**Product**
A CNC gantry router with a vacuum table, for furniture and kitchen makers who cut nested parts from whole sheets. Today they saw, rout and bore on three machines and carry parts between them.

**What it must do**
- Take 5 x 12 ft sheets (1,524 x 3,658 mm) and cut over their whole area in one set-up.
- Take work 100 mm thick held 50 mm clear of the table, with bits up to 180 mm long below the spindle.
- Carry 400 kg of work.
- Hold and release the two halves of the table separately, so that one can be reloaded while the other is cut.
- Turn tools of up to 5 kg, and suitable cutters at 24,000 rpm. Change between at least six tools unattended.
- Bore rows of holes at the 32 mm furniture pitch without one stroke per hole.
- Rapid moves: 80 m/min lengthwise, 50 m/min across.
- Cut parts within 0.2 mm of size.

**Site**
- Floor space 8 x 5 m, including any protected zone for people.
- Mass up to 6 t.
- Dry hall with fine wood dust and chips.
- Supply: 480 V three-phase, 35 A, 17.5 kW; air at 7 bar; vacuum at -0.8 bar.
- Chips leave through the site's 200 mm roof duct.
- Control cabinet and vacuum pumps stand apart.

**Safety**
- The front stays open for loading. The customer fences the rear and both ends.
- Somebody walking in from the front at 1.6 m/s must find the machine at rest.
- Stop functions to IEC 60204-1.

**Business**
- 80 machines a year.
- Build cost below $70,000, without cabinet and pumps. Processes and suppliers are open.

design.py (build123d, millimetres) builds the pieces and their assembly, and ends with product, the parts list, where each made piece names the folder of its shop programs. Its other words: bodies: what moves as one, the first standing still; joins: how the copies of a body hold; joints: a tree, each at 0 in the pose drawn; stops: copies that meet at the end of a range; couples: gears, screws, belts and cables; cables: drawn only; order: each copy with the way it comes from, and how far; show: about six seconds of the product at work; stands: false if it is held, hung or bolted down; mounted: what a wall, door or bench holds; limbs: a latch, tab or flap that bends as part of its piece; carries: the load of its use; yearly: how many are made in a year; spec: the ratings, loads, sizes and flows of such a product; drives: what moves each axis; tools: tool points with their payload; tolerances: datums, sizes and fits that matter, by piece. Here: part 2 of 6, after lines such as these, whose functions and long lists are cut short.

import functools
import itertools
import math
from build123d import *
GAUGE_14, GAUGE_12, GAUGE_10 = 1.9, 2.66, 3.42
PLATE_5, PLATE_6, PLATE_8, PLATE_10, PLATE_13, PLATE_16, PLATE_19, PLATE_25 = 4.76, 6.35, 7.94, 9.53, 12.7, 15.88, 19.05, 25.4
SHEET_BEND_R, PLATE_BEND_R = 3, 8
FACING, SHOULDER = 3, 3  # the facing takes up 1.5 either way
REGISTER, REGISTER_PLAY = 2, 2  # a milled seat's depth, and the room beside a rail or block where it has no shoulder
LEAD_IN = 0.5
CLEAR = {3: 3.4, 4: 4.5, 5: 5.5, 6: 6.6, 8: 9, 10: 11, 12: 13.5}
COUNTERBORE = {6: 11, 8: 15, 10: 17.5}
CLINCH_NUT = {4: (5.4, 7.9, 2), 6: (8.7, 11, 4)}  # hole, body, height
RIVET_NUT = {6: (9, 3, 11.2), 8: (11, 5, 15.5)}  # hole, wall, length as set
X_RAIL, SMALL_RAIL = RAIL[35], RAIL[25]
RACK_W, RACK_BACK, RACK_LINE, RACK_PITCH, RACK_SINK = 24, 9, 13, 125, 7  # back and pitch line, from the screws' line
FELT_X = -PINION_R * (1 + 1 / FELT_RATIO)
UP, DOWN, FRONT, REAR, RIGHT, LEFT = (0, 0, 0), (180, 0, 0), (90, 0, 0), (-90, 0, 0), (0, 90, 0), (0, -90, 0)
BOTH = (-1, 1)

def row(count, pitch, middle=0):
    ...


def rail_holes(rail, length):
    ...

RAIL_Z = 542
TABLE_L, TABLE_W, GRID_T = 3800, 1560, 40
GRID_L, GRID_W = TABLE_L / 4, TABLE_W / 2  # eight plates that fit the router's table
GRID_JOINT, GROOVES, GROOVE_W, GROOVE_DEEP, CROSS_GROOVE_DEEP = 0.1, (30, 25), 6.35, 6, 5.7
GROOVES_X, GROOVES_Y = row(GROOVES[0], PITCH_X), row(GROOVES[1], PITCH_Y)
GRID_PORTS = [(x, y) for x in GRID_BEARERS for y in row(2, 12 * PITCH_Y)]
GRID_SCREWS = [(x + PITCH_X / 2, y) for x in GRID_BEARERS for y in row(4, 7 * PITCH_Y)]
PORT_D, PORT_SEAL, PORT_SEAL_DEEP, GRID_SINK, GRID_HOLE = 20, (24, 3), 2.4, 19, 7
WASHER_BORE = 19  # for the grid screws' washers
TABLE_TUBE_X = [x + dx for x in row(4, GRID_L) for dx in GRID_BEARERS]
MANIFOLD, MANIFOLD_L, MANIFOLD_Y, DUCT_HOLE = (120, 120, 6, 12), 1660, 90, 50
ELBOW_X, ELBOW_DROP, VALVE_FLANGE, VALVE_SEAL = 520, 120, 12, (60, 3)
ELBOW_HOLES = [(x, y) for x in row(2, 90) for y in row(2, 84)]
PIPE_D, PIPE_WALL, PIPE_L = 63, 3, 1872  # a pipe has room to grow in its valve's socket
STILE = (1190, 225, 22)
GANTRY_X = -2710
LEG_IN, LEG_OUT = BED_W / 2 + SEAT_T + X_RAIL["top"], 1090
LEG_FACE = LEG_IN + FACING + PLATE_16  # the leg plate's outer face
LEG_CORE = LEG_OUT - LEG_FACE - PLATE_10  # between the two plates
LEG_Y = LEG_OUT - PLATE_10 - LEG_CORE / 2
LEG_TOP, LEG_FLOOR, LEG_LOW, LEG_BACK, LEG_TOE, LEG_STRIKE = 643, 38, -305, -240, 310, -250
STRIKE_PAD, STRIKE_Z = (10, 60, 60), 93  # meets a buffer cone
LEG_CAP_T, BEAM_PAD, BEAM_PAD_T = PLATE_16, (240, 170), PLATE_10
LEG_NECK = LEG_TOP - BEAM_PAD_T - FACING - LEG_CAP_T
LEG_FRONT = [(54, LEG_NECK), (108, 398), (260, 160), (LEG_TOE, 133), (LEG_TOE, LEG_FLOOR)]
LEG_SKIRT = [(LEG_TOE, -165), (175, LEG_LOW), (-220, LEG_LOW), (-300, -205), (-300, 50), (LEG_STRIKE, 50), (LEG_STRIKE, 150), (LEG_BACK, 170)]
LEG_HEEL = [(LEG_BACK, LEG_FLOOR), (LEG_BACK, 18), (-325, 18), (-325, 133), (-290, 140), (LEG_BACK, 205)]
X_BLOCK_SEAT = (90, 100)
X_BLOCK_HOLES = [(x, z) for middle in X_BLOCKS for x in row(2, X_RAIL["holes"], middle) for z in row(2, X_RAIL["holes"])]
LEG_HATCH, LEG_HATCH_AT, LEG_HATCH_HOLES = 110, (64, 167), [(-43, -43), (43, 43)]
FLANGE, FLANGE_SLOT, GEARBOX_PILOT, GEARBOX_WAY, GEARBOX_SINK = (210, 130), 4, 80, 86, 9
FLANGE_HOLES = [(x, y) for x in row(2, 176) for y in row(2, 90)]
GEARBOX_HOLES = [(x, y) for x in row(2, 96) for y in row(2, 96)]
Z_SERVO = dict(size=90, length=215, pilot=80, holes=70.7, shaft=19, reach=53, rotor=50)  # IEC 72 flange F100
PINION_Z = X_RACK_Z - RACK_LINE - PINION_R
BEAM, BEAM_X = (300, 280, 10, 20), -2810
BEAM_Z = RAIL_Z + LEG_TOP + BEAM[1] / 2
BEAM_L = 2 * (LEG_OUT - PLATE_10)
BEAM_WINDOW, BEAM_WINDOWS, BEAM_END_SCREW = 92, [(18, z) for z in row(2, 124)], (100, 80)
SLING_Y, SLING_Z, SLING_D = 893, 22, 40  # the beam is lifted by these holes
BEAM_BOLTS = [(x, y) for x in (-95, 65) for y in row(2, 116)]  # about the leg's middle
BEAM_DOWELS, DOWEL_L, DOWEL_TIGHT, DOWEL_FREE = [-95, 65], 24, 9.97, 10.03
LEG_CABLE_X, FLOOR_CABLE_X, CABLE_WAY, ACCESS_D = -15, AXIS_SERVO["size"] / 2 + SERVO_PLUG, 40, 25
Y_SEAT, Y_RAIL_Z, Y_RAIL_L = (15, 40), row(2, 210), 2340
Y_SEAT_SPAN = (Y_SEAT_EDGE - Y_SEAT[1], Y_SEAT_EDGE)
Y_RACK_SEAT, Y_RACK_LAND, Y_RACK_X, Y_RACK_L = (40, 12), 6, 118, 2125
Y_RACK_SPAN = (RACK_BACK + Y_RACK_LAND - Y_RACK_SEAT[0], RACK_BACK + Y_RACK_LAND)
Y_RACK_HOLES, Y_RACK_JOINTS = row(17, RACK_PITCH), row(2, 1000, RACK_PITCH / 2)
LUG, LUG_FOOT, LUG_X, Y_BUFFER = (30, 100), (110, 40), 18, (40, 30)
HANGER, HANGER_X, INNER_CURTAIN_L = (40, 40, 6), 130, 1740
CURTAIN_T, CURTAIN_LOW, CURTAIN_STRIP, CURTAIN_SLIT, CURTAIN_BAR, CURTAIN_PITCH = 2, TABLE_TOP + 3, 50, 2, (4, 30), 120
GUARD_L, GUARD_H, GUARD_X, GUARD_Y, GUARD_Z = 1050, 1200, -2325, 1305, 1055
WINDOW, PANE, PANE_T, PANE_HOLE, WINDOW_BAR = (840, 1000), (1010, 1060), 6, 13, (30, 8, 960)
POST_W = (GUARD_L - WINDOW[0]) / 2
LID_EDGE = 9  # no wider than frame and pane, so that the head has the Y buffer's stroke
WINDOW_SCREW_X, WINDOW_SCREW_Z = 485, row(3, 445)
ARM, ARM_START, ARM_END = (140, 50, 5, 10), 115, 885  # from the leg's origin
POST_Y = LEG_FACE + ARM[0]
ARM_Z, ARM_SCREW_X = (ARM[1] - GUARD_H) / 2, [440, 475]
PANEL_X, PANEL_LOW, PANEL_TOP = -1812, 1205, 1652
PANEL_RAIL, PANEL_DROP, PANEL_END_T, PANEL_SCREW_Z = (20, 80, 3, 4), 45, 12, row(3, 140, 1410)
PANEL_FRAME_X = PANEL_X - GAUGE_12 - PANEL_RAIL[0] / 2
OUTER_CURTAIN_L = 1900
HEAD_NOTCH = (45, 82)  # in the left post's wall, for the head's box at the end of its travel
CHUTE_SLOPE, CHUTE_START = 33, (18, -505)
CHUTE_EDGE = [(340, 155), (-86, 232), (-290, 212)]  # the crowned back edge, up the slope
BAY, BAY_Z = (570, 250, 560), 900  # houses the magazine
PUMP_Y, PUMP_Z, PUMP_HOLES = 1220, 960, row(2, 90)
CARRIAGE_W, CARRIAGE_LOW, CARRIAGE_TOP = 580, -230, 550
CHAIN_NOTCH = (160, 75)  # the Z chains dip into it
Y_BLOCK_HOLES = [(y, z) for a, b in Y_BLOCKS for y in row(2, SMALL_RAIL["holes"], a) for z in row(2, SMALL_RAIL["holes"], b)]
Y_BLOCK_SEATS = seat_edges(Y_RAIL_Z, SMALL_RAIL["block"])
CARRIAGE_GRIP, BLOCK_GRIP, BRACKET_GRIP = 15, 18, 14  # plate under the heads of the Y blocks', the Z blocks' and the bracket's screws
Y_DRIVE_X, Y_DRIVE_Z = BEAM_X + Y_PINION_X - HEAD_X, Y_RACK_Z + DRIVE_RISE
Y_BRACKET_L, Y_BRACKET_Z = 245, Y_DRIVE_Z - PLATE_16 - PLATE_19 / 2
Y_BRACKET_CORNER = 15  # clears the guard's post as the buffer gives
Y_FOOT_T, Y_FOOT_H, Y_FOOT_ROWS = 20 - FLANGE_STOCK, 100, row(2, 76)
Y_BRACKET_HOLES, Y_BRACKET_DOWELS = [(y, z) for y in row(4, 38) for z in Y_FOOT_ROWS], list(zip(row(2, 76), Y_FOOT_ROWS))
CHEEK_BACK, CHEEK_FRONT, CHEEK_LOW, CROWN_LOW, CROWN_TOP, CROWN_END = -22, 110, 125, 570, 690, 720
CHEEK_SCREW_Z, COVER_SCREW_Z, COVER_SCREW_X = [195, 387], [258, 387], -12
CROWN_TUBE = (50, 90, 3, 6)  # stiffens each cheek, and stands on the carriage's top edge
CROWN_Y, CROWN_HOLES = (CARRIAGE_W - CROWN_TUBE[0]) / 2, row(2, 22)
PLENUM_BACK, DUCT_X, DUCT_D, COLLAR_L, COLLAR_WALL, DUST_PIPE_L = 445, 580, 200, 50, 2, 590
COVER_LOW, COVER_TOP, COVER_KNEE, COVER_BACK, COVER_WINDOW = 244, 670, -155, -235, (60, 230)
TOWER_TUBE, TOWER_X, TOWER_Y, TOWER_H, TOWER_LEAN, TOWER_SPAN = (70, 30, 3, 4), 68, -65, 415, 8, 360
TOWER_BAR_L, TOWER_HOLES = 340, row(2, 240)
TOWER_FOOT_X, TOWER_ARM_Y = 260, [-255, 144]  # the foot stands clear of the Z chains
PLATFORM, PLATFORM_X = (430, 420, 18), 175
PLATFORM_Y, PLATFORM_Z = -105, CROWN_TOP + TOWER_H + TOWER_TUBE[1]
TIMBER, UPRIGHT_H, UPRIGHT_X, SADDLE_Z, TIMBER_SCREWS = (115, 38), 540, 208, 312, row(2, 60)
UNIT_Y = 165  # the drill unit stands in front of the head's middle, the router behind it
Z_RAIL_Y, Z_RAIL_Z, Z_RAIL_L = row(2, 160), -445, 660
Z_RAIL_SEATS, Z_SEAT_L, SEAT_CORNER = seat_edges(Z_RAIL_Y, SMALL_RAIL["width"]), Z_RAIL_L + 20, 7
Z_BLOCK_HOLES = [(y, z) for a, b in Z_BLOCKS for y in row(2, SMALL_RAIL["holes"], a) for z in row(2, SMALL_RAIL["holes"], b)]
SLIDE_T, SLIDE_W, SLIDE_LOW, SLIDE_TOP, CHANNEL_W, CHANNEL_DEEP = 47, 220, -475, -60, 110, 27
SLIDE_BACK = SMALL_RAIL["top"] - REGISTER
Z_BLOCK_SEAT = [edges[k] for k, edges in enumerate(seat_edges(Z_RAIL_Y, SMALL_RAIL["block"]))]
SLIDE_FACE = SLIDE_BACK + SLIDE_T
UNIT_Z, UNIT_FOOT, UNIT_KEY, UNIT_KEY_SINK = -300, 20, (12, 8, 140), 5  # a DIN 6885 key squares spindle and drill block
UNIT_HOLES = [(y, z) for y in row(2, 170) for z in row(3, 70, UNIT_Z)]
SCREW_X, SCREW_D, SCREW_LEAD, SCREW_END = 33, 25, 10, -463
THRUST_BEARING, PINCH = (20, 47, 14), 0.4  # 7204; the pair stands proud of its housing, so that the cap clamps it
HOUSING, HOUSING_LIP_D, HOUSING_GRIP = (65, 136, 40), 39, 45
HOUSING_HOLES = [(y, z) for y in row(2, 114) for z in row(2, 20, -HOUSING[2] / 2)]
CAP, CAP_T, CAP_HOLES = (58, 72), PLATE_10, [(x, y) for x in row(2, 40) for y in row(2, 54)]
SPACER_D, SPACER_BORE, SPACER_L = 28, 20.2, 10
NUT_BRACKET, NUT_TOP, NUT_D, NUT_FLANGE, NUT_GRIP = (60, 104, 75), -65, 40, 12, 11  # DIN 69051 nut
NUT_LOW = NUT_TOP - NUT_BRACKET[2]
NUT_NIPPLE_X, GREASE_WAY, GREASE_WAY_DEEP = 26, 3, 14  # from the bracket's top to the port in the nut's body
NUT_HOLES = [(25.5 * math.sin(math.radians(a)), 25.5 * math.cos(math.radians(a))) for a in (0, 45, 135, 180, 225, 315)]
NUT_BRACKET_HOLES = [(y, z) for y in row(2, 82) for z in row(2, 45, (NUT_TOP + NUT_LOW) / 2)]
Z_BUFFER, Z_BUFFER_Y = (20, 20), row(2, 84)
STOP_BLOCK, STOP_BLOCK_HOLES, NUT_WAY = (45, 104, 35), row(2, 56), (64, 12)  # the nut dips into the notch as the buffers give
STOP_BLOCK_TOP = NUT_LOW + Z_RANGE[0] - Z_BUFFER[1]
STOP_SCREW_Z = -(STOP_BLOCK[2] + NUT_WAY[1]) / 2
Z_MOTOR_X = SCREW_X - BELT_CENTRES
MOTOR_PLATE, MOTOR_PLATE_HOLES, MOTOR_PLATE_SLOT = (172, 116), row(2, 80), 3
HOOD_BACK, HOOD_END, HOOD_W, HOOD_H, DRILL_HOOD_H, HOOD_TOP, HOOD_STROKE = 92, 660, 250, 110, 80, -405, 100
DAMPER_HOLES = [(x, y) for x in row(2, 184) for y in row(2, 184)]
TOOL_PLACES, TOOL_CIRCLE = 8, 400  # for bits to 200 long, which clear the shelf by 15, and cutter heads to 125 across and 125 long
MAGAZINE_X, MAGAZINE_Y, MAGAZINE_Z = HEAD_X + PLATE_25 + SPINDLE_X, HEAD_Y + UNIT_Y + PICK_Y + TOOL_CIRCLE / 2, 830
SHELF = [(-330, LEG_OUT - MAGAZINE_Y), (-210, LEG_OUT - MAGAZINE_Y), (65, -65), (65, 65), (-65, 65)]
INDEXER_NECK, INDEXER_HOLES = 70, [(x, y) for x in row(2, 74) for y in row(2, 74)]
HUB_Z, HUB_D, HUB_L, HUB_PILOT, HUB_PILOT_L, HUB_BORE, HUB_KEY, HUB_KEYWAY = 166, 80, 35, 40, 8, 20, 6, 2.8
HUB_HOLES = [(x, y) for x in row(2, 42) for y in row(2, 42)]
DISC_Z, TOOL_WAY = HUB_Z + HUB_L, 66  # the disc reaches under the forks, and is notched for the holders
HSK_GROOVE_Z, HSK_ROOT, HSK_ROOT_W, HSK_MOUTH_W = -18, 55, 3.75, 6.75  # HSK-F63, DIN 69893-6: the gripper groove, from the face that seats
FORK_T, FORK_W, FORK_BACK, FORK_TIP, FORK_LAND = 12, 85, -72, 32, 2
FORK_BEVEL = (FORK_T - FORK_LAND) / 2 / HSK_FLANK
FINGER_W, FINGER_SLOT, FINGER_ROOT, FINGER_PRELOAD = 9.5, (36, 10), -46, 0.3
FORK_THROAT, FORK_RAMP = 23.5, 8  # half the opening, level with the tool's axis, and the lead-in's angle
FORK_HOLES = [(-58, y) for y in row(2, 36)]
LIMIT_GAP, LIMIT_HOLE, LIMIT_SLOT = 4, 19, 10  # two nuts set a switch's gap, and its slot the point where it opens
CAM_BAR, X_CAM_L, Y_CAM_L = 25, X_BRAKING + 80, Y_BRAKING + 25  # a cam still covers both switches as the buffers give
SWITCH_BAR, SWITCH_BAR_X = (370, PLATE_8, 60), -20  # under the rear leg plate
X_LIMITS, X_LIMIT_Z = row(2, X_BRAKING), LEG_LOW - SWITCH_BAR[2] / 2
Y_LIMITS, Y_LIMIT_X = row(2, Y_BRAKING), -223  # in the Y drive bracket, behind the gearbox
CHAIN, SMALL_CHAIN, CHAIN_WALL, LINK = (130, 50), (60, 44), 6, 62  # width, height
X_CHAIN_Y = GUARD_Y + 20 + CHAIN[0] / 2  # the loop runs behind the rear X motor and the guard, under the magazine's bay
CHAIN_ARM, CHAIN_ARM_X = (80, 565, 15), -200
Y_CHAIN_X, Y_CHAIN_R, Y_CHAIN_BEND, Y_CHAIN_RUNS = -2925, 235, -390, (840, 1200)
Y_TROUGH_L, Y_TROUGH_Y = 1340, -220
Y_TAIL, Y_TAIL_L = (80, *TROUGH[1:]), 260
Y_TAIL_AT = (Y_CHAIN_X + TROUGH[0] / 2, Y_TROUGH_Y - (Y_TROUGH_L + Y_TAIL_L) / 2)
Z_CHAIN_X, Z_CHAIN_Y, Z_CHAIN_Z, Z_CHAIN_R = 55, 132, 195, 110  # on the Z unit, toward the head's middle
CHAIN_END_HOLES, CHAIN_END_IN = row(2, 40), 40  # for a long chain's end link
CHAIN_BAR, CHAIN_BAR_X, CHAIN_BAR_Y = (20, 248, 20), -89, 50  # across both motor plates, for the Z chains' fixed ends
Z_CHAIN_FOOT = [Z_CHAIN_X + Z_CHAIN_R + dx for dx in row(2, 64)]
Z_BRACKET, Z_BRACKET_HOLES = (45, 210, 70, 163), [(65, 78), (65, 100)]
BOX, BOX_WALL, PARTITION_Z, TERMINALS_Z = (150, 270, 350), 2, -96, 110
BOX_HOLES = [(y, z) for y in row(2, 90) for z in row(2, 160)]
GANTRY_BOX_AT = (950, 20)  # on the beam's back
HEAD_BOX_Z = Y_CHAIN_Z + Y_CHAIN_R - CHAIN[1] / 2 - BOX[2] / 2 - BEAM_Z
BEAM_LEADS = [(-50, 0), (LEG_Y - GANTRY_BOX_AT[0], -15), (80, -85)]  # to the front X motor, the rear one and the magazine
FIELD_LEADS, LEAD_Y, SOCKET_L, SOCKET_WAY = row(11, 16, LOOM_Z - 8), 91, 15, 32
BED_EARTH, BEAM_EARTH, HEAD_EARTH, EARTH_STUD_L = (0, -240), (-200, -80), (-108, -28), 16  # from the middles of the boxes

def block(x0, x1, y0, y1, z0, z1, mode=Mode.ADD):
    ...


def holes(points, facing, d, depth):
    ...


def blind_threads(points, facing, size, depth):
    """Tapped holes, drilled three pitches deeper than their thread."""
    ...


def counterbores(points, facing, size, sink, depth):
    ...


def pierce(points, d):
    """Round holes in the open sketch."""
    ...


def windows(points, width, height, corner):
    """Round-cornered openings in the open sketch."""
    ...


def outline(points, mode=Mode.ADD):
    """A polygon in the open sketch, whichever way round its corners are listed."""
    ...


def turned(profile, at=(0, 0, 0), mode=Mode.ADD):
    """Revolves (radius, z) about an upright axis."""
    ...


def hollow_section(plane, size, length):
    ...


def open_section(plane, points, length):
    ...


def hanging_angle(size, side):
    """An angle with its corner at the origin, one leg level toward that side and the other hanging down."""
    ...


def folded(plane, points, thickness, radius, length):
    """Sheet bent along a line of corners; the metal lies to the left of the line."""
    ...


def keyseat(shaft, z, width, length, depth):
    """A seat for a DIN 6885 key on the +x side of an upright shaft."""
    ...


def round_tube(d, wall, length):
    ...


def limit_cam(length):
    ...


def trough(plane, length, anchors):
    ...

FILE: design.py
def make_manifold():
    top, wall = MANIFOLD[1] / 2, MANIFOLD[2]
    with BuildPart() as tube:
        hollow_section(Plane.YZ, MANIFOLD, MANIFOLD_L)
        holes([(x - GRID_L, 0, top) for x in TABLE_TUBE_X if x > 0], UP, DUCT_HOLE, wall)
        holes([(ELBOW_X - GRID_L, 0, -top)], DOWN, DUCT_HOLE, wall)
        holes([(ELBOW_X - GRID_L + x, y, -top) for x, y in ELBOW_HOLES], DOWN, 6, wall)
    return tube.part


def make_manifold_cap():
    with BuildPart() as cap:
        with BuildSketch(Plane.YZ):
            RectangleRounded(MANIFOLD[0], MANIFOLD[1], MANIFOLD[3])
        extrude(amount=PLATE_5 / 2, both=True)
    return cap.part


def make_vacuum_pipe():
    return round_tube(PIPE_D, PIPE_WALL, PIPE_L)


def make_long_vacuum_pipe():
    return round_tube(PIPE_D, PIPE_WALL, PIPE_L + 2 * ELBOW_X)


def make_grid_plate():
    with BuildPart() as plate:
        Box(GRID_L - GRID_JOINT, GRID_W - GRID_JOINT, GRID_T, align=(Align.CENTER, Align.CENTER, Align.MAX))
        holes([(x, y, 0) for x, y in GRID_SCREWS], UP, GRID_HOLE, GRID_T)
        holes([(x, y, 0) for x, y in GRID_SCREWS], UP, WASHER_BORE, GRID_SINK)
        holes([(x, y, 0) for x, y in GRID_PORTS], UP, PORT_D, GRID_T)
        holes([(x, y, -GRID_T) for x, y in GRID_PORTS], DOWN, PORT_SEAL[0] + 2 * PORT_SEAL[1], PORT_SEAL_DEEP)
        with BuildSketch():
            with Locations(*[(0, y) for y in GROOVES_Y]):
                Rectangle(GRID_L, GROOVE_W)
        extrude(amount=-GROOVE_DEEP, mode=Mode.SUBTRACT)
        with BuildSketch():
            with Locations(*[(x, 0) for x in GROOVES_X]):
                Rectangle(GROOVE_W, GRID_W)
        extrude(amount=-CROSS_GROOVE_DEEP, mode=Mode.SUBTRACT)
    return plate.part


def make_door_stile():
    with BuildPart() as board:
        Box(*STILE, align=(Align.CENTER, Align.CENTER, Align.MIN))
    return board.part


# ================================================================ gantry
def make_leg_plate():
    with BuildPart() as plate:
        with BuildSketch(Plane.XZ):
            outline([(LEG_BACK, LEG_NECK), *LEG_FRONT[:-1], *LEG_SKIRT])
            pierce(X_BLOCK_HOLES, CLEAR[8])
            with Locations((0, PINION_Z)):
                pierce([(0, 0)], GEARBOX_WAY)
                pierce(FLANGE_HOLES, 10)
                pierce([(FELT_X, 0)], 8)
        extrude(amount=PLATE_16 / 2, both=True)
    return plate.part


def make_leg_facing():
    """The leg stands on its block by the shoulder."""
    wide, high = X_BLOCK_SEAT
    with BuildPart() as layer:
        block(*row(2, wide), -FACING, 0, *row(2, high))
        block(*row(2, wide), 0, SHOULDER, X_RAIL["block"] / 2, high / 2)
        holes([(x, 0, z) for x, z, _ in block_holes(X_RAIL)], REAR, CLEAR[8], FACING)
    return layer.part


def make_strike_pad():
    with BuildPart() as pad:
        Box(*STRIKE_PAD)
    return pad.part


def make_leg_cheek():
    with BuildPart() as plate:
        with BuildSketch(Plane.XZ):
            outline([(LEG_BACK, LEG_NECK), *LEG_FRONT, *LEG_HEEL])
            pierce([(GUARD_X - WINDOW_SCREW_X - GANTRY_X, GUARD_Z + z - RAIL_Z) for z in WINDOW_SCREW_Z[:2]], 8)
            with Locations(LEG_HATCH_AT):
                pierce([(0, 0)], 85)  # a hand reaches the motor cable here
                pierce(LEG_HATCH_HOLES, 6)
        extrude(amount=PLATE_10 / 2, both=True)
    return plate.part


def make_leg_front():
    with BuildPart() as wall:
        folded(Plane.XZ, LEG_FRONT[::-1], PLATE_6, PLATE_BEND_R, LEG_CORE)
    return wall.part


def make_leg_back():
    with BuildPart() as wall:
        Box(PLATE_6, LEG_CORE, LEG_NECK - LEG_FLOOR, align=(Align.MIN, Align.CENTER, Align.MIN))
    return wall.part


def make_leg_floor():
    with BuildPart() as plate:
        block(LEG_BACK + PLATE_6, LEG_TOE - PLATE_6, -LEG_CORE / 2, LEG_CORE / 2, 0, PLATE_6)
        holes([(FLOOR_CABLE_X, 0, 0)], DOWN, CABLE_WAY, PLATE_6)
    return plate.part


def make_leg_cap():
    shift = GANTRY_X - BEAM_X
    with BuildPart() as plate:
        with BuildSketch():
            with Locations((shift + (LEG_BACK + LEG_FRONT[0][0]) / 2, 0)):
                Rectangle(LEG_FRONT[0][0] - LEG_BACK, 2 * (LEG_OUT - LEG_Y))
            pierce(BEAM_BOLTS, 12)
            pierce([(x, 0) for x in BEAM_DOWELS], DOWEL_TIGHT)
            pierce([(LEG_CABLE_X, 0)], CABLE_WAY)
        extrude(amount=-LEG_CAP_T)
    return plate.part


def beam_seat(thick, dowel_hole):
    with BuildPart() as plate:
        with BuildSketch():
            RectangleRounded(*BEAM_PAD, 10)
            pierce(BEAM_BOLTS, CLEAR[12])
            pierce([(x, 0) for x in BEAM_DOWELS], dowel_hole)
            pierce([(LEG_CABLE_X, 0)], CABLE_WAY)
        extrude(amount=thick)
    return plate.part


def make_beam_pad():
    return beam_seat(BEAM_PAD_T, DOWEL_FREE)


def make_beam_grout():
    """Injected between pad and leg, with the beam held level and square to the X rails."""
    return beam_seat(FACING, CLEAR[10])


def make_leg_hatch():
    with BuildPart() as cover:
        with BuildSketch(Plane.XZ):
            RectangleRounded(LEG_HATCH, LEG_HATCH, 4)
            pierce(LEG_HATCH_HOLES, 7)
        extrude(amount=GAUGE_14 / 2, both=True)
    return cover.part


def guard_arm(side):
    middle = GANTRY_X + (ARM_START + ARM_END) / 2
    with BuildPart() as tube:
        hollow_section(Plane.YZ, ARM, ARM_END - ARM_START)
        holes([(GUARD_X + x - middle, side * ARM[0] / 2, 0) for x in ARM_SCREW_X], REAR if side > 0 else FRONT, RIVET_NUT[8][0], ARM[2])
    return tube.part


def make_front_guard_arm():
    return guard_arm(-1)


def make_rear_guard_arm():
    return guard_arm(1)


def make_chain_arm():
    with BuildPart() as bar:
        Box(*CHAIN_ARM, align=(Align.CENTER, Align.MIN, Align.MAX))
        holes([(x, X_CHAIN_Y - LEG_FACE, 0) for x in CHAIN_END_HOLES], UP, 6, CHAIN_ARM[2])
    return bar.part


def make_x_switch_bar():
    length, thick, high = SWITCH_BAR
    with BuildPart() as bar:
        with BuildSketch(Plane.XZ) as side:
            Rectangle(length, high)
            fillet(side.vertices().group_by(Axis.Y)[0], 8)
            with Locations(*[(x, 0) for x in X_LIMITS]):
                SlotCenterToCenter(LIMIT_SLOT, LIMIT_HOLE, mode=Mode.SUBTRACT)
        extrude(amount=thick / 2, both=True)
    return bar.part


def make_drive_flange():
    """Centres a gearbox; the slots set the pinion's mesh."""
    with BuildPart() as plate:
        with BuildSketch():
            RectangleRounded(*FLANGE, 8)
            pierce([(0, 0)], GEARBOX_PILOT)
        extrude(amount=-PLATE_16)
        chamfer(plate.faces().sort_by(Axis.Z)[-1].inner_wires()[0].edges(), LEAD_IN)
        with BuildSketch():
            with Locations(*FLANGE_HOLES):
                SlotCenterToCenter(FLANGE_SLOT, CLEAR[10], rotation=90)
        extrude(amount=-PLATE_16, mode=Mode.SUBTRACT)
        counterbores([(x, y, -PLATE_16) for x, y in GEARBOX_HOLES], DOWN, 8, GEARBOX_SINK, PLATE_16)
    return plate.part


Y_CHAIN_ANCHORS = [Y_CHAIN_BEND + Y_CHAIN_RUNS[0] - CHAIN_END_IN + y for y in CHAIN_END_HOLES]


def make_beam():
    top, wall = BEAM[1] / 2, BEAM[2]
    with BuildPart() as tube:
        hollow_section(Plane.XZ, BEAM, BEAM_L)
        holes([(BEAM[0] / 2, side * SLING_Y, SLING_Z) for side in BOTH], RIGHT, SLING_D, wall)
        holes([(Y_CHAIN_X - BEAM_X, y, top) for y in Y_CHAIN_ANCHORS], UP, 6, wall)
        with Locations(*[(0, side * LEG_Y, 0) for side in BOTH]):
            holes([(x, y, -top) for x, y in BEAM_BOLTS], DOWN, CLEAR[12], wall)
            holes([(x, y, top) for x, y in BEAM_BOLTS], UP, ACCESS_D, wall)  # the driver's way to the leg screws
            holes([(x, 0, -top) for x in BEAM_DOWELS], DOWN, CLEAR[12], wall)
            holes([(x, 0, top) for x in BEAM_DOWELS], UP, ACCESS_D, wall)  # and that of the reamer, on its extension, to the dowels
            holes([(LEG_CABLE_X, 0, -top)], DOWN, CABLE_WAY, wall)
        with Locations((-BEAM[0] / 2, *GANTRY_BOX_AT)):
            holes([(0, y, z) for y, z in [*BOX_HOLES, BEAM_EARTH]], LEFT, 6, wall)
            holes([(0, y, z) for y, z in BEAM_LEADS], LEFT, SOCKET_WAY, wall)
    return tube.part


def make_beam_end():
    with BuildPart() as plate:
        with BuildSketch(Plane.XZ):
            RectangleRounded(BEAM[0], BEAM[1], BEAM[3])
            windows(BEAM_WINDOWS, BEAM_WINDOW, BEAM_WINDOW, 8)
            pierce([BEAM_END_SCREW], 6)
        extrude(amount=PLATE_10 / 2, both=True)
    return plate.part


def make_y_rail_seat():
    with BuildPart() as bar:
        block(-Y_SEAT[0], 0, *row(2, Y_RAIL_L), *Y_SEAT_SPAN)
        holes([(0, y, 0) for y in rail_holes(SMALL_RAIL, Y_RAIL_L)], RIGHT, 6, Y_SEAT[0])
    return bar.part


def make_y_rail_facing():
    with BuildPart() as layer:
        block(-FACING, 0, *row(2, Y_RAIL_L), *Y_SEAT_SPAN)
        block(0, SHOULDER, *row(2, Y_RAIL_L), Y_SEAT_SPAN[0], -SMALL_RAIL["width"] / 2)
        holes([(0, y, 0) for y in rail_holes(SMALL_RAIL, Y_RAIL_L)], RIGHT, CLEAR[6], FACING)
    return layer.part


def make_y_rack_seat():
    with BuildPart() as bar:
        block(*Y_RACK_SPAN, *row(2, Y_RACK_L), -Y_RACK_SEAT[1], 0)
        holes([(0, y, 0) for y in Y_RACK_HOLES], UP, 6, Y_RACK_SEAT[1])
    return bar.part


def make_y_rack_facing():
    with BuildPart() as layer:
        block(*Y_RACK_SPAN, *row(2, Y_RACK_L), -FACING, 0)
        block(RACK_BACK, Y_RACK_SPAN[1], *row(2, Y_RACK_L), 0, SHOULDER)
        holes([(0, y, 0) for y in Y_RACK_HOLES], UP, CLEAR[6], FACING)
    return layer.part


def make_buffer_lug():
    """The origin is under the buffer's seat; the foot reaches toward the head."""
    (wide, high), (reach, low) = LUG, LUG_FOOT
    with BuildPart() as lug:
        with BuildSketch(Plane.YZ) as side:
            outline([(-wide, 0), (reach, 0), (reach, low), (0, low), (0, high), (-wide, high)])
            fillet(side.vertices().sort_by_distance((0, low, 0))[0], 12)
        extrude(amount=PLATE_25 / 2, both=True)
        blind_threads([(0, 0, Y_BRACKET_Z - BEAM[1] / 2)], REAR, 8, 15)
    return lug.part


def make_y_limit_cam():
    return limit_cam(Y_CAM_L)


def make_y_trough():
    return trough(Plane.XZ, Y_TROUGH_L, [(0, y - Y_TROUGH_Y, 0) for y in Y_CHAIN_ANCHORS])


def make_y_trough_tail():
    with BuildPart() as angle:
        open_section(Plane.XZ, [(x, -z) for x, z in hanging_angle(Y_TAIL, -1)], Y_TAIL_L)
        with Locations((BEAM_X - Y_TAIL_AT[0], -LEG_Y - Y_TAIL_AT[1], 0)):
            holes([(x, y, 0) for x, y in [*BEAM_BOLTS[:2], (BEAM_DOWELS[0], 0)]], DOWN, ACCESS_D, Y_TAIL[2])
    return angle.part


def curtain_holes(length):
    return row(length // CURTAIN_PITCH + 1, CURTAIN_PITCH)


def curtain_slits(length):
    return row(round(length / CURTAIN_STRIP) - 1, CURTAIN_STRIP, CURTAIN_STRIP / 4)


def make_curtain_hanger():
    with BuildPart() as angle:
        open_section(Plane.XZ, hanging_angle(HANGER, -1), INNER_CURTAIN_L)
        holes([(0, y, CURTAIN_BAR[1] / 2 - HANGER[1]) for y in curtain_holes(INNER_CURTAIN_L)], RIGHT, 6, HANGER[2])
    return angle.part


INNER_CURTAIN_Z = BEAM_Z - BEAM[1] / 2 - HANGER[1] + CURTAIN_BAR[1] / 2
OUTER_CURTAIN_Z = PANEL_LOW - PANEL_DROP + CURTAIN_BAR[1] / 2


def curtain(length, z):
    """Coated aramid cloth, slit into strips below its clamp bar; the origin is on the screws' line.
    Two layers hang back to back, so that each slit lies over the middle of a strip."""
    drop, head = z - CURTAIN_LOW, CURTAIN_BAR[1] / 2
    with BuildPart() as cloth:
        with BuildSketch(Plane.YZ):
            with Locations((0, head)):
                Rectangle(length, drop + head, align=(Align.CENTER, Align.MAX))
            with Locations(*[(y, -head) for y in curtain_slits(length)]):
                Rectangle(CURTAIN_SLIT, drop, align=(Align.CENTER, Align.MAX), mode=Mode.SUBTRACT)
            pierce([(y, 0) for y in curtain_holes(length)], 7)
        extrude(amount=CURTAIN_T)
    return cloth.part


def curtain_bar(length):
    with BuildPart() as bar:
        Box(CURTAIN_BAR[0], length, CURTAIN_BAR[1], align=(Align.MIN, Align.CENTER, Align.CENTER))
        holes([(0, y, 0) for y in curtain_holes(length)], LEFT, 7, CURTAIN_BAR[0])
    return bar.part


def make_inner_curtain():
    return curtain(INNER_CURTAIN_L, INNER_CURTAIN_Z)


def make_outer_curtain():
    return curtain(OUTER_CURTAIN_L, OUTER_CURTAIN_Z)


def make_inner_curtain_bar():
    return curtain_bar(INNER_CURTAIN_L)


def make_outer_curtain_bar():
    return curtain_bar(OUTER_CURTAIN_L)


# ================================================================ guard
def guard_screws(side):
    """Where an end frame is screwed to its leg and its arm."""
    return ([(-WINDOW_SCREW_X, side * (LEG_OUT + GAUGE_12 - GUARD_Y), z) for z in WINDOW_SCREW_Z[:2]]
            + [(x, side * (POST_Y + GAUGE_12 - GUARD_Y), ARM_Z) for x in ARM_SCREW_X])


def panel_screws(side):
    return [(PANEL_FRAME_X - GUARD_X, side * (POST_Y + GAUGE_12 - GUARD_Y), z - GUARD_Z) for z in PANEL_SCREW_Z]


def guard_frame(side):
    """One sheet, folded into a face and two posts."""
    half, leg, post = GUARD_L / 2, side * (LEG_OUT - GUARD_Y), side * (POST_Y - GUARD_Y)
    facing = REAR if side > 0 else FRONT
    plan = [(POST_W - half, leg), (-half, leg), (-half, 0), (half, 0), (half, post), (half - POST_W, post)]
    folded(Plane.XY, plan[::-side], GAUGE_12, SHEET_BEND_R, GUARD_H)
    block(-half, POST_W - half, leg, leg + side * 10, RAIL_Z + LEG_TOP - GUARD_Z, GUARD_H / 2, Mode.SUBTRACT)  # beam and head pass here
    block(-half, POST_W - half, leg, leg + side * HEAD_NOTCH[0], GUARD_H / 2 - HEAD_NOTCH[1], GUARD_H / 2, Mode.SUBTRACT)
    block(-half, POST_W - half, leg, leg + side * 10, -GUARD_H / 2, 35 - GUARD_H / 2, Mode.SUBTRACT)  # and the X motor here
    holes(guard_screws(side), facing, 10, GAUGE_12)
    holes(panel_screws(side), facing, 7.5, GAUGE_12)

def make_front_guard():
    with BuildPart() as frame:
        guard_frame(-1)
        with BuildSketch(Plane.XZ):
            RectangleRounded(*WINDOW, 3)
            with Locations(*[(side * WINDOW_SCREW_X, z) for side in BOTH for z in WINDOW_SCREW_Z]):
                Circle(CLEAR[8] / 2)
        extrude(amount=-GAUGE_12, mode=Mode.SUBTRACT)
    return frame.part


def make_rear_guard():
    with BuildPart() as frame:
        guard_frame(1)
        with BuildSketch(Plane.XZ):
            with Locations((MAGAZINE_X - GUARD_X, BAY_Z - GUARD_Z)):
                RectangleRounded(BAY[0] - 16, BAY[2] - 16, 3)
            with Locations(*[(x, z) for x, _, z in guard_screws(1) + panel_screws(1)]):
                Circle(6)  # the driver's way in
        extrude(amount=GAUGE_12, mode=Mode.SUBTRACT)
        holes([(GUARD_L / 2, PUMP_Y - GUARD_Y + y, PUMP_Z - GUARD_Z) for y in PUMP_HOLES], RIGHT, CLINCH_NUT[6][0], GAUGE_12)
    return frame.part


def make_guard_lid():
    half, deep, corner = GUARD_L / 2, GUARD_Y - POST_Y, SHEET_BEND_R + GAUGE_12
    with BuildPart() as lid:
        with BuildSketch() as plan:
            outline([(-half, 0), (half, 0), (half, deep), (half - POST_W, deep), (half - POST_W, LID_EDGE), (-half, LID_EDGE)])
            fillet(plan.vertices().sort_by_distance((-half, LID_EDGE, 0))[1:], corner)
        extrude(amount=GAUGE_12 / 2, both=True)
    return lid.part


def make_post_liner():
    with BuildPart() as sheet:
        block(-GAUGE_12, 0, CHUTE_START[0], GUARD_Y - LEG_OUT - GAUGE_12, CHUTE_START[1] - 20, RAIL_Z + LEG_TOP - GUARD_Z)
    return sheet.part


def make_chip_chute():
    left, right = POST_W - GUARD_L / 2, GUARD_L / 2 - GAUGE_12
    with BuildPart() as sheet:
        with BuildSketch():
            outline([(left, 0), (right, 0), (right, 125), *CHUTE_EDGE, (left, 120)])
        extrude(amount=-GAUGE_12)
    return sheet.part


def make_window():
    with BuildPart() as pane:
        with BuildSketch(Plane.XZ):
            RectangleRounded(*PANE, 8)
            pierce([(side * WINDOW_SCREW_X, z) for side in BOTH for z in WINDOW_SCREW_Z], PANE_HOLE)  # room for the pane to grow
        extrude(amount=-PANE_T)
    return pane.part


def make_window_bar():
    with BuildPart() as bar:
        Box(*WINDOW_BAR, align=(Align.CENTER, Align.MIN, Align.CENTER))
        holes([(0, 0, z) for z in WINDOW_SCREW_Z], FRONT, 8, WINDOW_BAR[1])
    return bar.part


def make_side_panel():
    with BuildPart() as sheet:
        Box(GAUGE_12, 2 * POST_Y - 2, PANEL_TOP - PANEL_LOW, align=(Align.MAX, Align.CENTER, Align.MIN))
    return sheet.part


def make_panel_top_tube():
    with BuildPart() as tube:
        hollow_section(Plane.XZ, PANEL_RAIL, 2 * (POST_Y - PANEL_END_T))
    return tube.part


def make_panel_bottom_tube():
    with BuildPart() as tube:
        hollow_section(Plane.XZ, PANEL_RAIL, 2 * (POST_Y - PANEL_END_T))
        z = (CURTAIN_BAR[1] - PANEL_RAIL[1]) / 2
        holes([(-PANEL_RAIL[0] / 2, y, z) for y in curtain_holes(OUTER_CURTAIN_L)], LEFT, RIVET_NUT[6][0], PANEL_RAIL[2])
    return tube.part


def make_panel_end_bar():
    low = PANEL_LOW - PANEL_DROP
    with BuildPart() as bar:
        Box(PANEL_RAIL[0], PANEL_END_T, PANEL_TOP - low, align=(Align.CENTER, Align.CENTER, Align.MIN))
        holes([(0, -PANEL_END_T / 2, z - low) for z in PANEL_SCREW_Z], FRONT, 6, PANEL_END_T)
    return bar.part


def make_bay_wall():
    half, deep = BAY[0] / 2, BAY[1]
    with BuildPart() as wall:
        folded(Plane.XY, [(half, 0), (half, deep), (-half, deep), (-half, 0)], GAUGE_14, SHEET_BEND_R, BAY[2])
    return wall.part


def make_bay_lid():
    with BuildPart() as lid:
        with BuildSketch() as plan:
            Rectangle(BAY[0], BAY[1], align=(Align.CENTER, Align.MIN))
            fillet(plan.vertices().group_by(Axis.Y)[-1], SHEET_BEND_R + GAUGE_14)
        extrude(amount=GAUGE_14 / 2, both=True)
    return lid.part


# ================================================================ magazine
def make_magazine_shelf():
    with BuildPart() as plate:
        with BuildSketch():
            outline(SHELF)
            pierce([(0, 0)], INDEXER_NECK + 0.6)
            pierce(INDEXER_HOLES, CLEAR[6])
        extrude(amount=PLATE_19)
    return plate.part


HUB_PROFILE = [(HUB_PILOT / 2 - 0.02 - LEAD_IN, HUB_L + HUB_PILOT_L), (HUB_PILOT / 2 - 0.02, HUB_L + HUB_PILOT_L - LEAD_IN),
               (HUB_PILOT / 2 - 0.02, HUB_L), (HUB_D / 2, HUB_L), (HUB_D / 2, 0)]


def make_magazine_hub():
    with BuildPart() as hub:
        turned([(HUB_BORE / 2, 0), (HUB_BORE / 2, HUB_L + HUB_PILOT_L), *HUB_PROFILE])
        block(0, HUB_BORE / 2 + HUB_KEYWAY, -HUB_KEY / 2, HUB_KEY / 2, 0, HUB_L + HUB_PILOT_L, Mode.SUBTRACT)  # keyway, DIN 6885
        blind_threads([(x, y, HUB_L) for x, y in HUB_HOLES], UP, 6, 14)
    return hub.part


def make_magazine_disc():
    with BuildPart() as disc:
        with BuildSketch():
            Circle(TOOL_CIRCLE / 2)
            pierce([(0, 0)], HUB_PILOT)
            pierce(HUB_HOLES, CLEAR[6])
            with PolarLocations(TOOL_CIRCLE / 2, TOOL_PLACES):
                pierce([(0, 0)], TOOL_WAY)
                pierce(FORK_HOLES, 6)
        extrude(amount=PLATE_10)
    return disc.part


def fork_edge(at):
    """The tongue that fills a gripper groove, as (distance, z) from the underside up."""
    return [(at + FORK_BEVEL, 0), *((at, z) for z in row(2, FORK_LAND, FORK_T / 2)), (at + FORK_BEVEL, FORK_T)]


def make_tool_fork():
    """Its fingers press a holder back into the seat, spring 2.5 mm each as it passes (33 MPa), and keep it with 65 N or more."""
    with BuildPart() as seat:
        for side, mode in zip(BOTH, (Mode.ADD, Mode.INTERSECT)):
            turned([(0, 0), *fork_edge(HSK_ROOT / 2), (0, FORK_T)], (0, side * FINGER_PRELOAD, 0), mode)
    with BuildPart() as fork:
        with BuildSketch():
            with Locations(((FORK_BACK + FORK_TIP) / 2, 0)):
                RectangleRounded(FORK_TIP - FORK_BACK, FORK_W, 4)
            with Locations(*[(FINGER_ROOT + FINGER_SLOT[0] / 2, y) for y in row(2, FORK_W - 2 * FINGER_W - FINGER_SLOT[1])]):
                SlotOverall(*FINGER_SLOT, mode=Mode.SUBTRACT)
        extrude(amount=FORK_T)
        add(seat.part, mode=Mode.SUBTRACT)
        for x in (0, FORK_TIP):
            edge = fork_edge(FORK_THROAT + x * math.tan(math.radians(FORK_RAMP)))
            with BuildSketch(Plane.YZ.offset(x)):
                outline(edge + [(-y, z) for y, z in edge[::-1]])
        loft(ruled=True, mode=Mode.SUBTRACT)
        holes([(x, y, FORK_T) for x, y in FORK_HOLES], UP, CLEAR[6], FORK_T)
    return fork.part


# ================================================================ head
def carriage_blank():
    with BuildSketch(Plane.YZ) as back:
        with Locations((0, CARRIAGE_LOW)):
            Rectangle(CARRIAGE_W, CARRIAGE_TOP - CARRIAGE_LOW, align=(Align.CENTER, Align.MIN))
        windows([(0, CARRIAGE_TOP)], CHAIN_NOTCH[0], 2 * CHAIN_NOTCH[1], 10)
    return back.sketch


def make_carriage_plate():
    face, blank = PLATE_25, carriage_blank()
    with BuildPart() as plate:
        extrude(blank, face)
        for edges in Y_BLOCK_SEATS:
            block(0, REGISTER, *row(2, CARRIAGE_W), *edges, Mode.SUBTRACT)
        with BuildSketch(Plane.YZ.offset(face)):
            for near, far in Z_RAIL_SEATS:
                with Locations(*[(side * UNIT_Y + (near + far) / 2, CARRIAGE_TOP + Z_RAIL_Z) for side in BOTH]):
                    RectangleRounded(far - near, Z_SEAT_L, SEAT_CORNER)
        extrude(amount=-REGISTER, mode=Mode.SUBTRACT)
        counterbores([(face, y, z) for y, z in Y_BLOCK_HOLES], RIGHT, 6, face - CARRIAGE_GRIP, face)
        counterbores([(face, y, Y_BRACKET_Z + z) for y, z in Y_BRACKET_HOLES], RIGHT, 8, face - BRACKET_GRIP, face)
        holes([(face, y, Y_BRACKET_Z + z) for y, z in Y_BRACKET_DOWELS], RIGHT, DOWEL_FREE, face)
        blind_threads([(face / 2, side * CROWN_Y + y, CARRIAGE_TOP) for side in BOTH for y in CROWN_HOLES], UP, 8, 19)
        with Locations(*[(face, side * UNIT_Y, CARRIAGE_TOP) for side in BOTH]):
            blind_threads([(-REGISTER, y, Z_RAIL_Z + z) for y in Z_RAIL_Y for z in rail_holes(SMALL_RAIL, Z_RAIL_L)], RIGHT, 6, 14)
            holes([(0, y, z) for y, z in HOUSING_HOLES], RIGHT, 8, face)
            holes([(0, y, STOP_BLOCK_TOP + STOP_SCREW_Z) for y in STOP_BLOCK_HOLES], RIGHT, 8, face)
            blind_threads([(-face / 2, y, 0) for y in MOTOR_PLATE_HOLES], UP, 8, 19)
        for side, facing in zip(BOTH, (FRONT, REAR)):
            blind_threads([(face / 2, side * CARRIAGE_W / 2, z) for z in CHEEK_SCREW_Z], facing, 8, 19)
        blind_threads([(0, HEAD_EARTH[0], HEAD_BOX_Z + HEAD_EARTH[1])], LEFT, 6, 12)
    return plate.part


def make_y_drive_bracket():
    with BuildPart() as plate:
        with BuildSketch() as plan:
            with Locations((-Y_FOOT_T, 0)):
                Rectangle(Y_BRACKET_L - Y_FOOT_T, FLANGE[0], align=(Align.MAX, Align.CENTER))
            chamfer(plan.vertices().group_by(Axis.X)[0], Y_BRACKET_CORNER)
            with Locations((Y_DRIVE_X, 0)):
                pierce([(0, 0)], GEARBOX_WAY)
                pierce([(y, x) for x, y in FLANGE_HOLES], 10)
                pierce([(0, FELT_X)], 8)
            with Locations(*[(Y_LIMIT_X, y) for y in Y_LIMITS]):
                SlotCenterToCenter(LIMIT_SLOT, LIMIT_HOLE, rotation=90, mode=Mode.SUBTRACT)
        extrude(amount=PLATE_19 / 2, both=True)
    return plate.part


def make_y_bracket_foot():
    """Its eight screws keep the joint shut to 2000 N m; the drive's peak asks 360."""
    with BuildPart() as bar:
        Box(Y_FOOT_T, FLANGE[0], Y_FOOT_H, align=(Align.MAX, Align.CENTER, Align.CENTER))
        holes([(0, y, z) for y, z in Y_BRACKET_HOLES], RIGHT, 8, Y_FOOT_T)
        holes([(0, y, z) for y, z in Y_BRACKET_DOWELS], RIGHT, DOWEL_TIGHT, Y_FOOT_T)
    return bar.part


def make_z_motor_plate():
    with BuildPart() as plate:
        with BuildSketch():
            with Locations((-MOTOR_PLATE[0] / 2 + 3, 0)):
                RectangleRounded(*MOTOR_PLATE, 6)
            with Locations((Z_MOTOR_X, 0)):
                pierce([(0, 0)], Z_SERVO["pilot"])
                pierce(servo_holes(Z_SERVO), CLEAR[6])
            pierce([(CHAIN_BAR_X, side * CHAIN_BAR_Y) for side in BOTH], 6)
            with Locations(*[(-PLATE_25 / 2, y) for y in MOTOR_PLATE_HOLES]):
                SlotCenterToCenter(MOTOR_PLATE_SLOT, CLEAR[8], mode=Mode.SUBTRACT)  # these tension the belt
        extrude(amount=PLATE_13)
        chamfer(plate.edges().filter_by(GeomType.CIRCLE).group_by(SortBy.RADIUS)[-1].sort_by(Axis.Z)[0], LEAD_IN)
    return plate.part


def make_bearing_housing():
    deep, wide, high = HOUSING
    with BuildPart() as housing:
        Box(deep, wide, high, align=(Align.MIN, Align.CENTER, Align.MAX))
        holes([(SCREW_X, 0, 0)], UP, THRUST_BEARING[1], 2 * THRUST_BEARING[2] - PINCH)
        chamfer(housing.edges().filter_by(GeomType.CIRCLE).sort_by(Axis.Z)[-1], LEAD_IN)
        holes([(SCREW_X, 0, 0)], UP, HOUSING_LIP_D, high)
        blind_threads([(SCREW_X + x, y, 0) for x, y in CAP_HOLES], UP, 6, 13)
        blind_threads([(SCREW_X, y, -high) for y in Z_BUFFER_Y], DOWN, 6, 14)
        counterbores([(deep, y, z) for y, z in HOUSING_HOLES], RIGHT, 8, deep - HOUSING_GRIP, deep)
    return housing.part


def make_bearing_cap():
    """Clamps the outer rings and stays clear of the housing; its screws are tightened crosswise to 3.5 N m."""
    with BuildPart() as cap:
        with BuildSketch():
            RectangleRounded(*CAP, 5)
            pierce([(0, 0)], HOUSING_LIP_D)
            pierce(CAP_HOLES, CLEAR[6])
        extrude(amount=CAP_T)
    return cap.part


def make_bearing_spacer():
    return round_tube(SPACER_D, (SPACER_D - SPACER_BORE) / 2, SPACER_L)


def make_nut_bracket():
    deep, wide, high = NUT_BRACKET
    face = SLIDE_BACK + CHANNEL_DEEP - SCREW_X
    with BuildPart() as bracket:
        block(face - deep, face, -wide / 2, wide / 2, 0, high)
        holes([(0, 0, 0)], DOWN, NUT_D, high)
        chamfer(bracket.edges().filter_by(GeomType.CIRCLE).sort_by(Axis.Z)[0], LEAD_IN)
        blind_threads([(x, y, 0) for x, y in NUT_HOLES], DOWN, 6, 15)
        blind_threads([(face, y, z - NUT_LOW) for y, z in NUT_BRACKET_HOLES], RIGHT, 8, 22)
        holes([(NUT_NIPPLE_X, 0, high)], UP, 6, 8)
        holes([(NUT_NIPPLE_X, 0, high)], UP, 5, GREASE_WAY_DEEP + GREASE_WAY)
        holes([(face, 0, high - GREASE_WAY_DEEP)], RIGHT, GREASE_WAY, face)  # the slide shuts its mouth
    return bracket.part


def make_z_stop_block():
    with BuildPart() as part:
        Box(*STOP_BLOCK, align=(Align.MIN, Align.CENTER, Align.MAX))
        block(0, STOP_BLOCK[0], *row(2, NUT_WAY[0]), -NUT_WAY[1], 0, Mode.SUBTRACT)
        holes([(0, y, STOP_SCREW_Z) for y in STOP_BLOCK_HOLES], LEFT, CLEAR[8], STOP_BLOCK[0])
        blind_threads([(SCREW_X, y, 0) for y in Z_BUFFER_Y], UP, 6, 14)
    return part.part


def make_z_slide():
    with BuildPart() as slide:
        block(SLIDE_BACK - REGISTER, SLIDE_FACE, -SLIDE_W / 2, SLIDE_W / 2, SLIDE_LOW, SLIDE_TOP)
        block(SLIDE_BACK - REGISTER, SLIDE_BACK, *Z_BLOCK_SEAT, SLIDE_LOW, SLIDE_TOP, Mode.SUBTRACT)
        keyseat(2 * SLIDE_FACE, UNIT_Z, UNIT_KEY[0], UNIT_KEY[2], UNIT_KEY_SINK)
        block(SLIDE_BACK, SLIDE_BACK + CHANNEL_DEEP, -CHANNEL_W / 2, CHANNEL_W / 2, SLIDE_LOW, SLIDE_TOP, Mode.SUBTRACT)
        counterbores([(SLIDE_FACE, y, z) for y, z in Z_BLOCK_HOLES], RIGHT, 6, SLIDE_T - BLOCK_GRIP, SLIDE_T)
        counterbores([(SLIDE_FACE, y, z) for y, z in NUT_BRACKET_HOLES], RIGHT, 8, SLIDE_T - CHANNEL_DEEP - NUT_GRIP, SLIDE_T)
        blind_threads([(SLIDE_FACE, y, z) for y, z in UNIT_HOLES], RIGHT, 8, 23)
        blind_threads([(x, side * y, SLIDE_TOP) for side in BOTH for x, y in Z_BRACKET_HOLES], UP, 6, 13)
    return slide.part


def make_z_chain_bracket():
    back, front, near, far = Z_BRACKET
    with BuildPart() as plate:
        with BuildSketch():
            with Locations(((back + front) / 2, (near + far) / 2)):
                RectangleRounded(front - back, far - near, 4)
            pierce(Z_BRACKET_HOLES, CLEAR[6])
            pierce([(x, Z_CHAIN_Y) for x in Z_CHAIN_FOOT], 6)
            windows([(Z_CHAIN_X + Z_CHAIN_R, Z_CHAIN_Y)], SMALL_CHAIN[1] - 2 * CHAIN_WALL, SMALL_CHAIN[0] - 2 * CHAIN_WALL, 4)
        extrude(amount=PLATE_6 / 2, both=True)
    return plate.part


def make_z_chain_bar():
    with BuildPart() as bar:
        Box(*CHAIN_BAR, align=(Align.CENTER, Align.CENTER, Align.MIN))
        holes([(0, side * (UNIT_Y - CHAIN_BAR_Y), 0) for side in BOTH], DOWN, 6 + MOTOR_PLATE_SLOT, CHAIN_BAR[2])
        holes([(CHAIN_BAR[0] / 2, side * y, CHAIN_BAR[2] / 2) for side in BOTH for y in row(2, 30, UNIT_Y - Z_CHAIN_Y)], RIGHT, 6, CHAIN_BAR[0])
    return bar.part


def make_head_cheek():
    with BuildPart() as sheet:
        with BuildSketch(Plane.XZ):
            outline([(CHEEK_BACK, CHEEK_LOW), (CHEEK_FRONT, CHEEK_LOW), (CHEEK_FRONT, CROWN_LOW), (CROWN_END, CROWN_LOW),
                     (CROWN_END, CROWN_TOP), (CHEEK_BACK, CROWN_TOP)])
            pierce([(PLATE_25 / 2, z) for z in CHEEK_SCREW_Z], CLEAR[8])
            pierce([(COVER_SCREW_X, z) for z in COVER_SCREW_Z], 7.5)
        extrude(amount=GAUGE_10 / 2, both=True)
    return sheet.part


def make_crown_tube():
    half, wall = CROWN_TUBE[1] / 2, CROWN_TUBE[2]
    with BuildPart() as tube:
        hollow_section(Plane.YZ.offset(PLENUM_BACK / 2), CROWN_TUBE, PLENUM_BACK)
        holes([(PLATE_25 / 2, y, -half) for y in CROWN_HOLES], DOWN, CLEAR[8], wall)
        holes([(PLATE_25 / 2, y, half) for y in CROWN_HOLES], UP, COUNTERBORE[8], wall)  # the driver's way in
    return tube.part


def make_crown_foot():
    high = CROWN_LOW - CARRIAGE_TOP
    with BuildPart() as bar:
        Box(25, CROWN_TUBE[0], high, align=(Align.CENTER, Align.CENTER, Align.MAX))
        holes([(0, y, 0) for y in CROWN_HOLES], UP, CLEAR[8], high)
    return bar.part


def make_dust_box():
    back, front, high = PLENUM_BACK - DUCT_X, CROWN_END - DUCT_X, CROWN_TOP - CROWN_LOW - GAUGE_14
    with BuildPart() as tray:
        folded(Plane.XZ, [(back, high), (back, 0), (front, 0), (front, high)], GAUGE_14, SHEET_BEND_R, CARRIAGE_W)
        holes([(0, side * UNIT_Y, 0) for side in BOTH], DOWN, DUCT_D - 2 * COLLAR_WALL, GAUGE_14)
        holes([(x, side * UNIT_Y + y, 0) for side in BOTH for x, y in DAMPER_HOLES], DOWN, CLINCH_NUT[6][0], GAUGE_14)
    return tray.part


def make_dust_box_lid():
    with BuildPart() as lid:
        block(PLENUM_BACK - DUCT_X, CROWN_END - DUCT_X, -CARRIAGE_W / 2, CARRIAGE_W / 2, -GAUGE_14, 0)
        holes([(0, -UNIT_Y, 0)], UP, DUCT_D - 2 * COLLAR_WALL, GAUGE_14)
    return lid.part


def make_duct_collar():
    return round_tube(DUCT_D, COLLAR_WALL, COLLAR_L)  # 200 mm duct, EN 1506


def make_motor_cover():
    half, back = CARRIAGE_W / 2, BOX[1] / 2
    plan = [(-1, half), (COVER_KNEE, half), (COVER_BACK, back)]
    with BuildPart() as cover:
        folded(Plane.XY.offset((COVER_LOW + COVER_TOP) / 2), plan + [(x, -y) for x, y in plan[::-1]], GAUGE_12, SHEET_BEND_R, COVER_TOP - COVER_LOW)
        with BuildSketch(Plane.YZ.offset(COVER_BACK)):
            with Locations(*[(side * (LEAD_Y - 3), HEAD_BOX_Z - 45) for side in BOTH]):
                RectangleRounded(*COVER_WINDOW, 10)
        extrude(amount=GAUGE_12, mode=Mode.SUBTRACT)
        holes([(COVER_BACK, y, HEAD_BOX_Z + z) for y, z in BOX_HOLES], LEFT, CLINCH_NUT[6][0], GAUGE_12)
        for side, facing in zip(BOTH, (FRONT, REAR)):
            holes([(COVER_SCREW_X, side * half, z) for z in COVER_SCREW_Z], facing, CLINCH_NUT[6][0], GAUGE_12)
    return cover.part


def make_tower_foot():
    with BuildPart() as tube:
        hollow_section(Plane.XZ, TOWER_TUBE, CARRIAGE_W)
    return tube.part


def make_tower_arm():
    with BuildPart() as tube:
        hollow_section(Plane.YZ, TOWER_TUBE, TOWER_FOOT_X - TOWER_X)
    return tube.part


def make_tower_post():
    length = TOWER_H / math.cos(math.radians(TOWER_LEAN))
    with BuildPart() as tube:
        hollow_section(Plane.XY, TOWER_TUBE, length + 20)
        for side, keep in zip(BOTH, (Keep.TOP, Keep.BOTTOM)):
            split(bisect_by=Plane(Location((0, 0, side * length / 2), (TOWER_LEAN, 0, 0))), keep=keep)
    return tube.part


def make_tower_bar():
    with BuildPart() as tube:
        hollow_section(Plane.XZ, TOWER_TUBE, TOWER_BAR_L)
        holes([(0, y, TOWER_TUBE[1] / 2) for y in TOWER_HOLES], UP, RIVET_NUT[6][0], TOWER_TUBE[2])
    return tube.part


UPRIGHT_Y = row(2, PLATFORM[1] - TIMBER[1])


def make_hose_platform():
    with BuildPart() as board:
        Box(*PLATFORM, align=(Align.CENTER, Align.CENTER, Align.MIN))
        holes([(TOWER_X - PLATFORM_X, TOWER_Y - PLATFORM_Y + y, 0) for y in TOWER_HOLES], DOWN, 7, PLATFORM[2])
        with Locations(*[Location((UPRIGHT_X - PLATFORM_X + x, y, 0), DOWN) for x in TIMBER_SCREWS for y in UPRIGHT_Y]):
            CounterSinkHole(CLEAR[5] / 2, 5, counter_sink_angle=90)
    return board.part


def make_hose_upright():
    with BuildPart() as board:
        Box(*TIMBER, UPRIGHT_H, align=(Align.CENTER, Align.CENTER, Align.MIN))
        holes([(x, 0, 0) for x in TIMBER_SCREWS], DOWN, 3.5, 40)
        with Locations(*[Location((x, -TIMBER[1] / 2, SADDLE_Z), FRONT) for x in TIMBER_SCREWS]):
            CounterSinkHole(CLEAR[5] / 2, 5, counter_sink_angle=90)
    return board.part


def make_hose_saddle():
    length = PLATFORM[1] - 2 * TIMBER[1]
    with BuildPart() as board:
        Box(TIMBER[0], length, TIMBER[1])
        for side, facing in zip(BOTH, (FRONT, REAR)):
            holes([(x, side * length / 2, 0) for x in TIMBER_SCREWS], facing, 3.5, 40)
    return board.part


def hood_tray(deep, brush_holes):
    half = HOOD_W / 2
    folded(Plane.YZ.offset((HOOD_BACK + HOOD_END) / 2), [(-half, 0), (-half, -deep), (half, -deep), (half, 0)], GAUGE_14, SHEET_BEND_R,
           HOOD_END - HOOD_BACK - 2 * GAUGE_14)
    for x in (HOOD_BACK, HOOD_END):  # room for the lid's bends
        block(x - 6, x + 6, -half, half, -6, 0, Mode.SUBTRACT)
    block(HOOD_BACK, HOOD_END, -half, half, -GAUGE_14, 0, Mode.SUBTRACT)
    holes([(x, y, -deep) for x, y in brush_holes], DOWN, CLINCH_NUT[4][0], GAUGE_14)
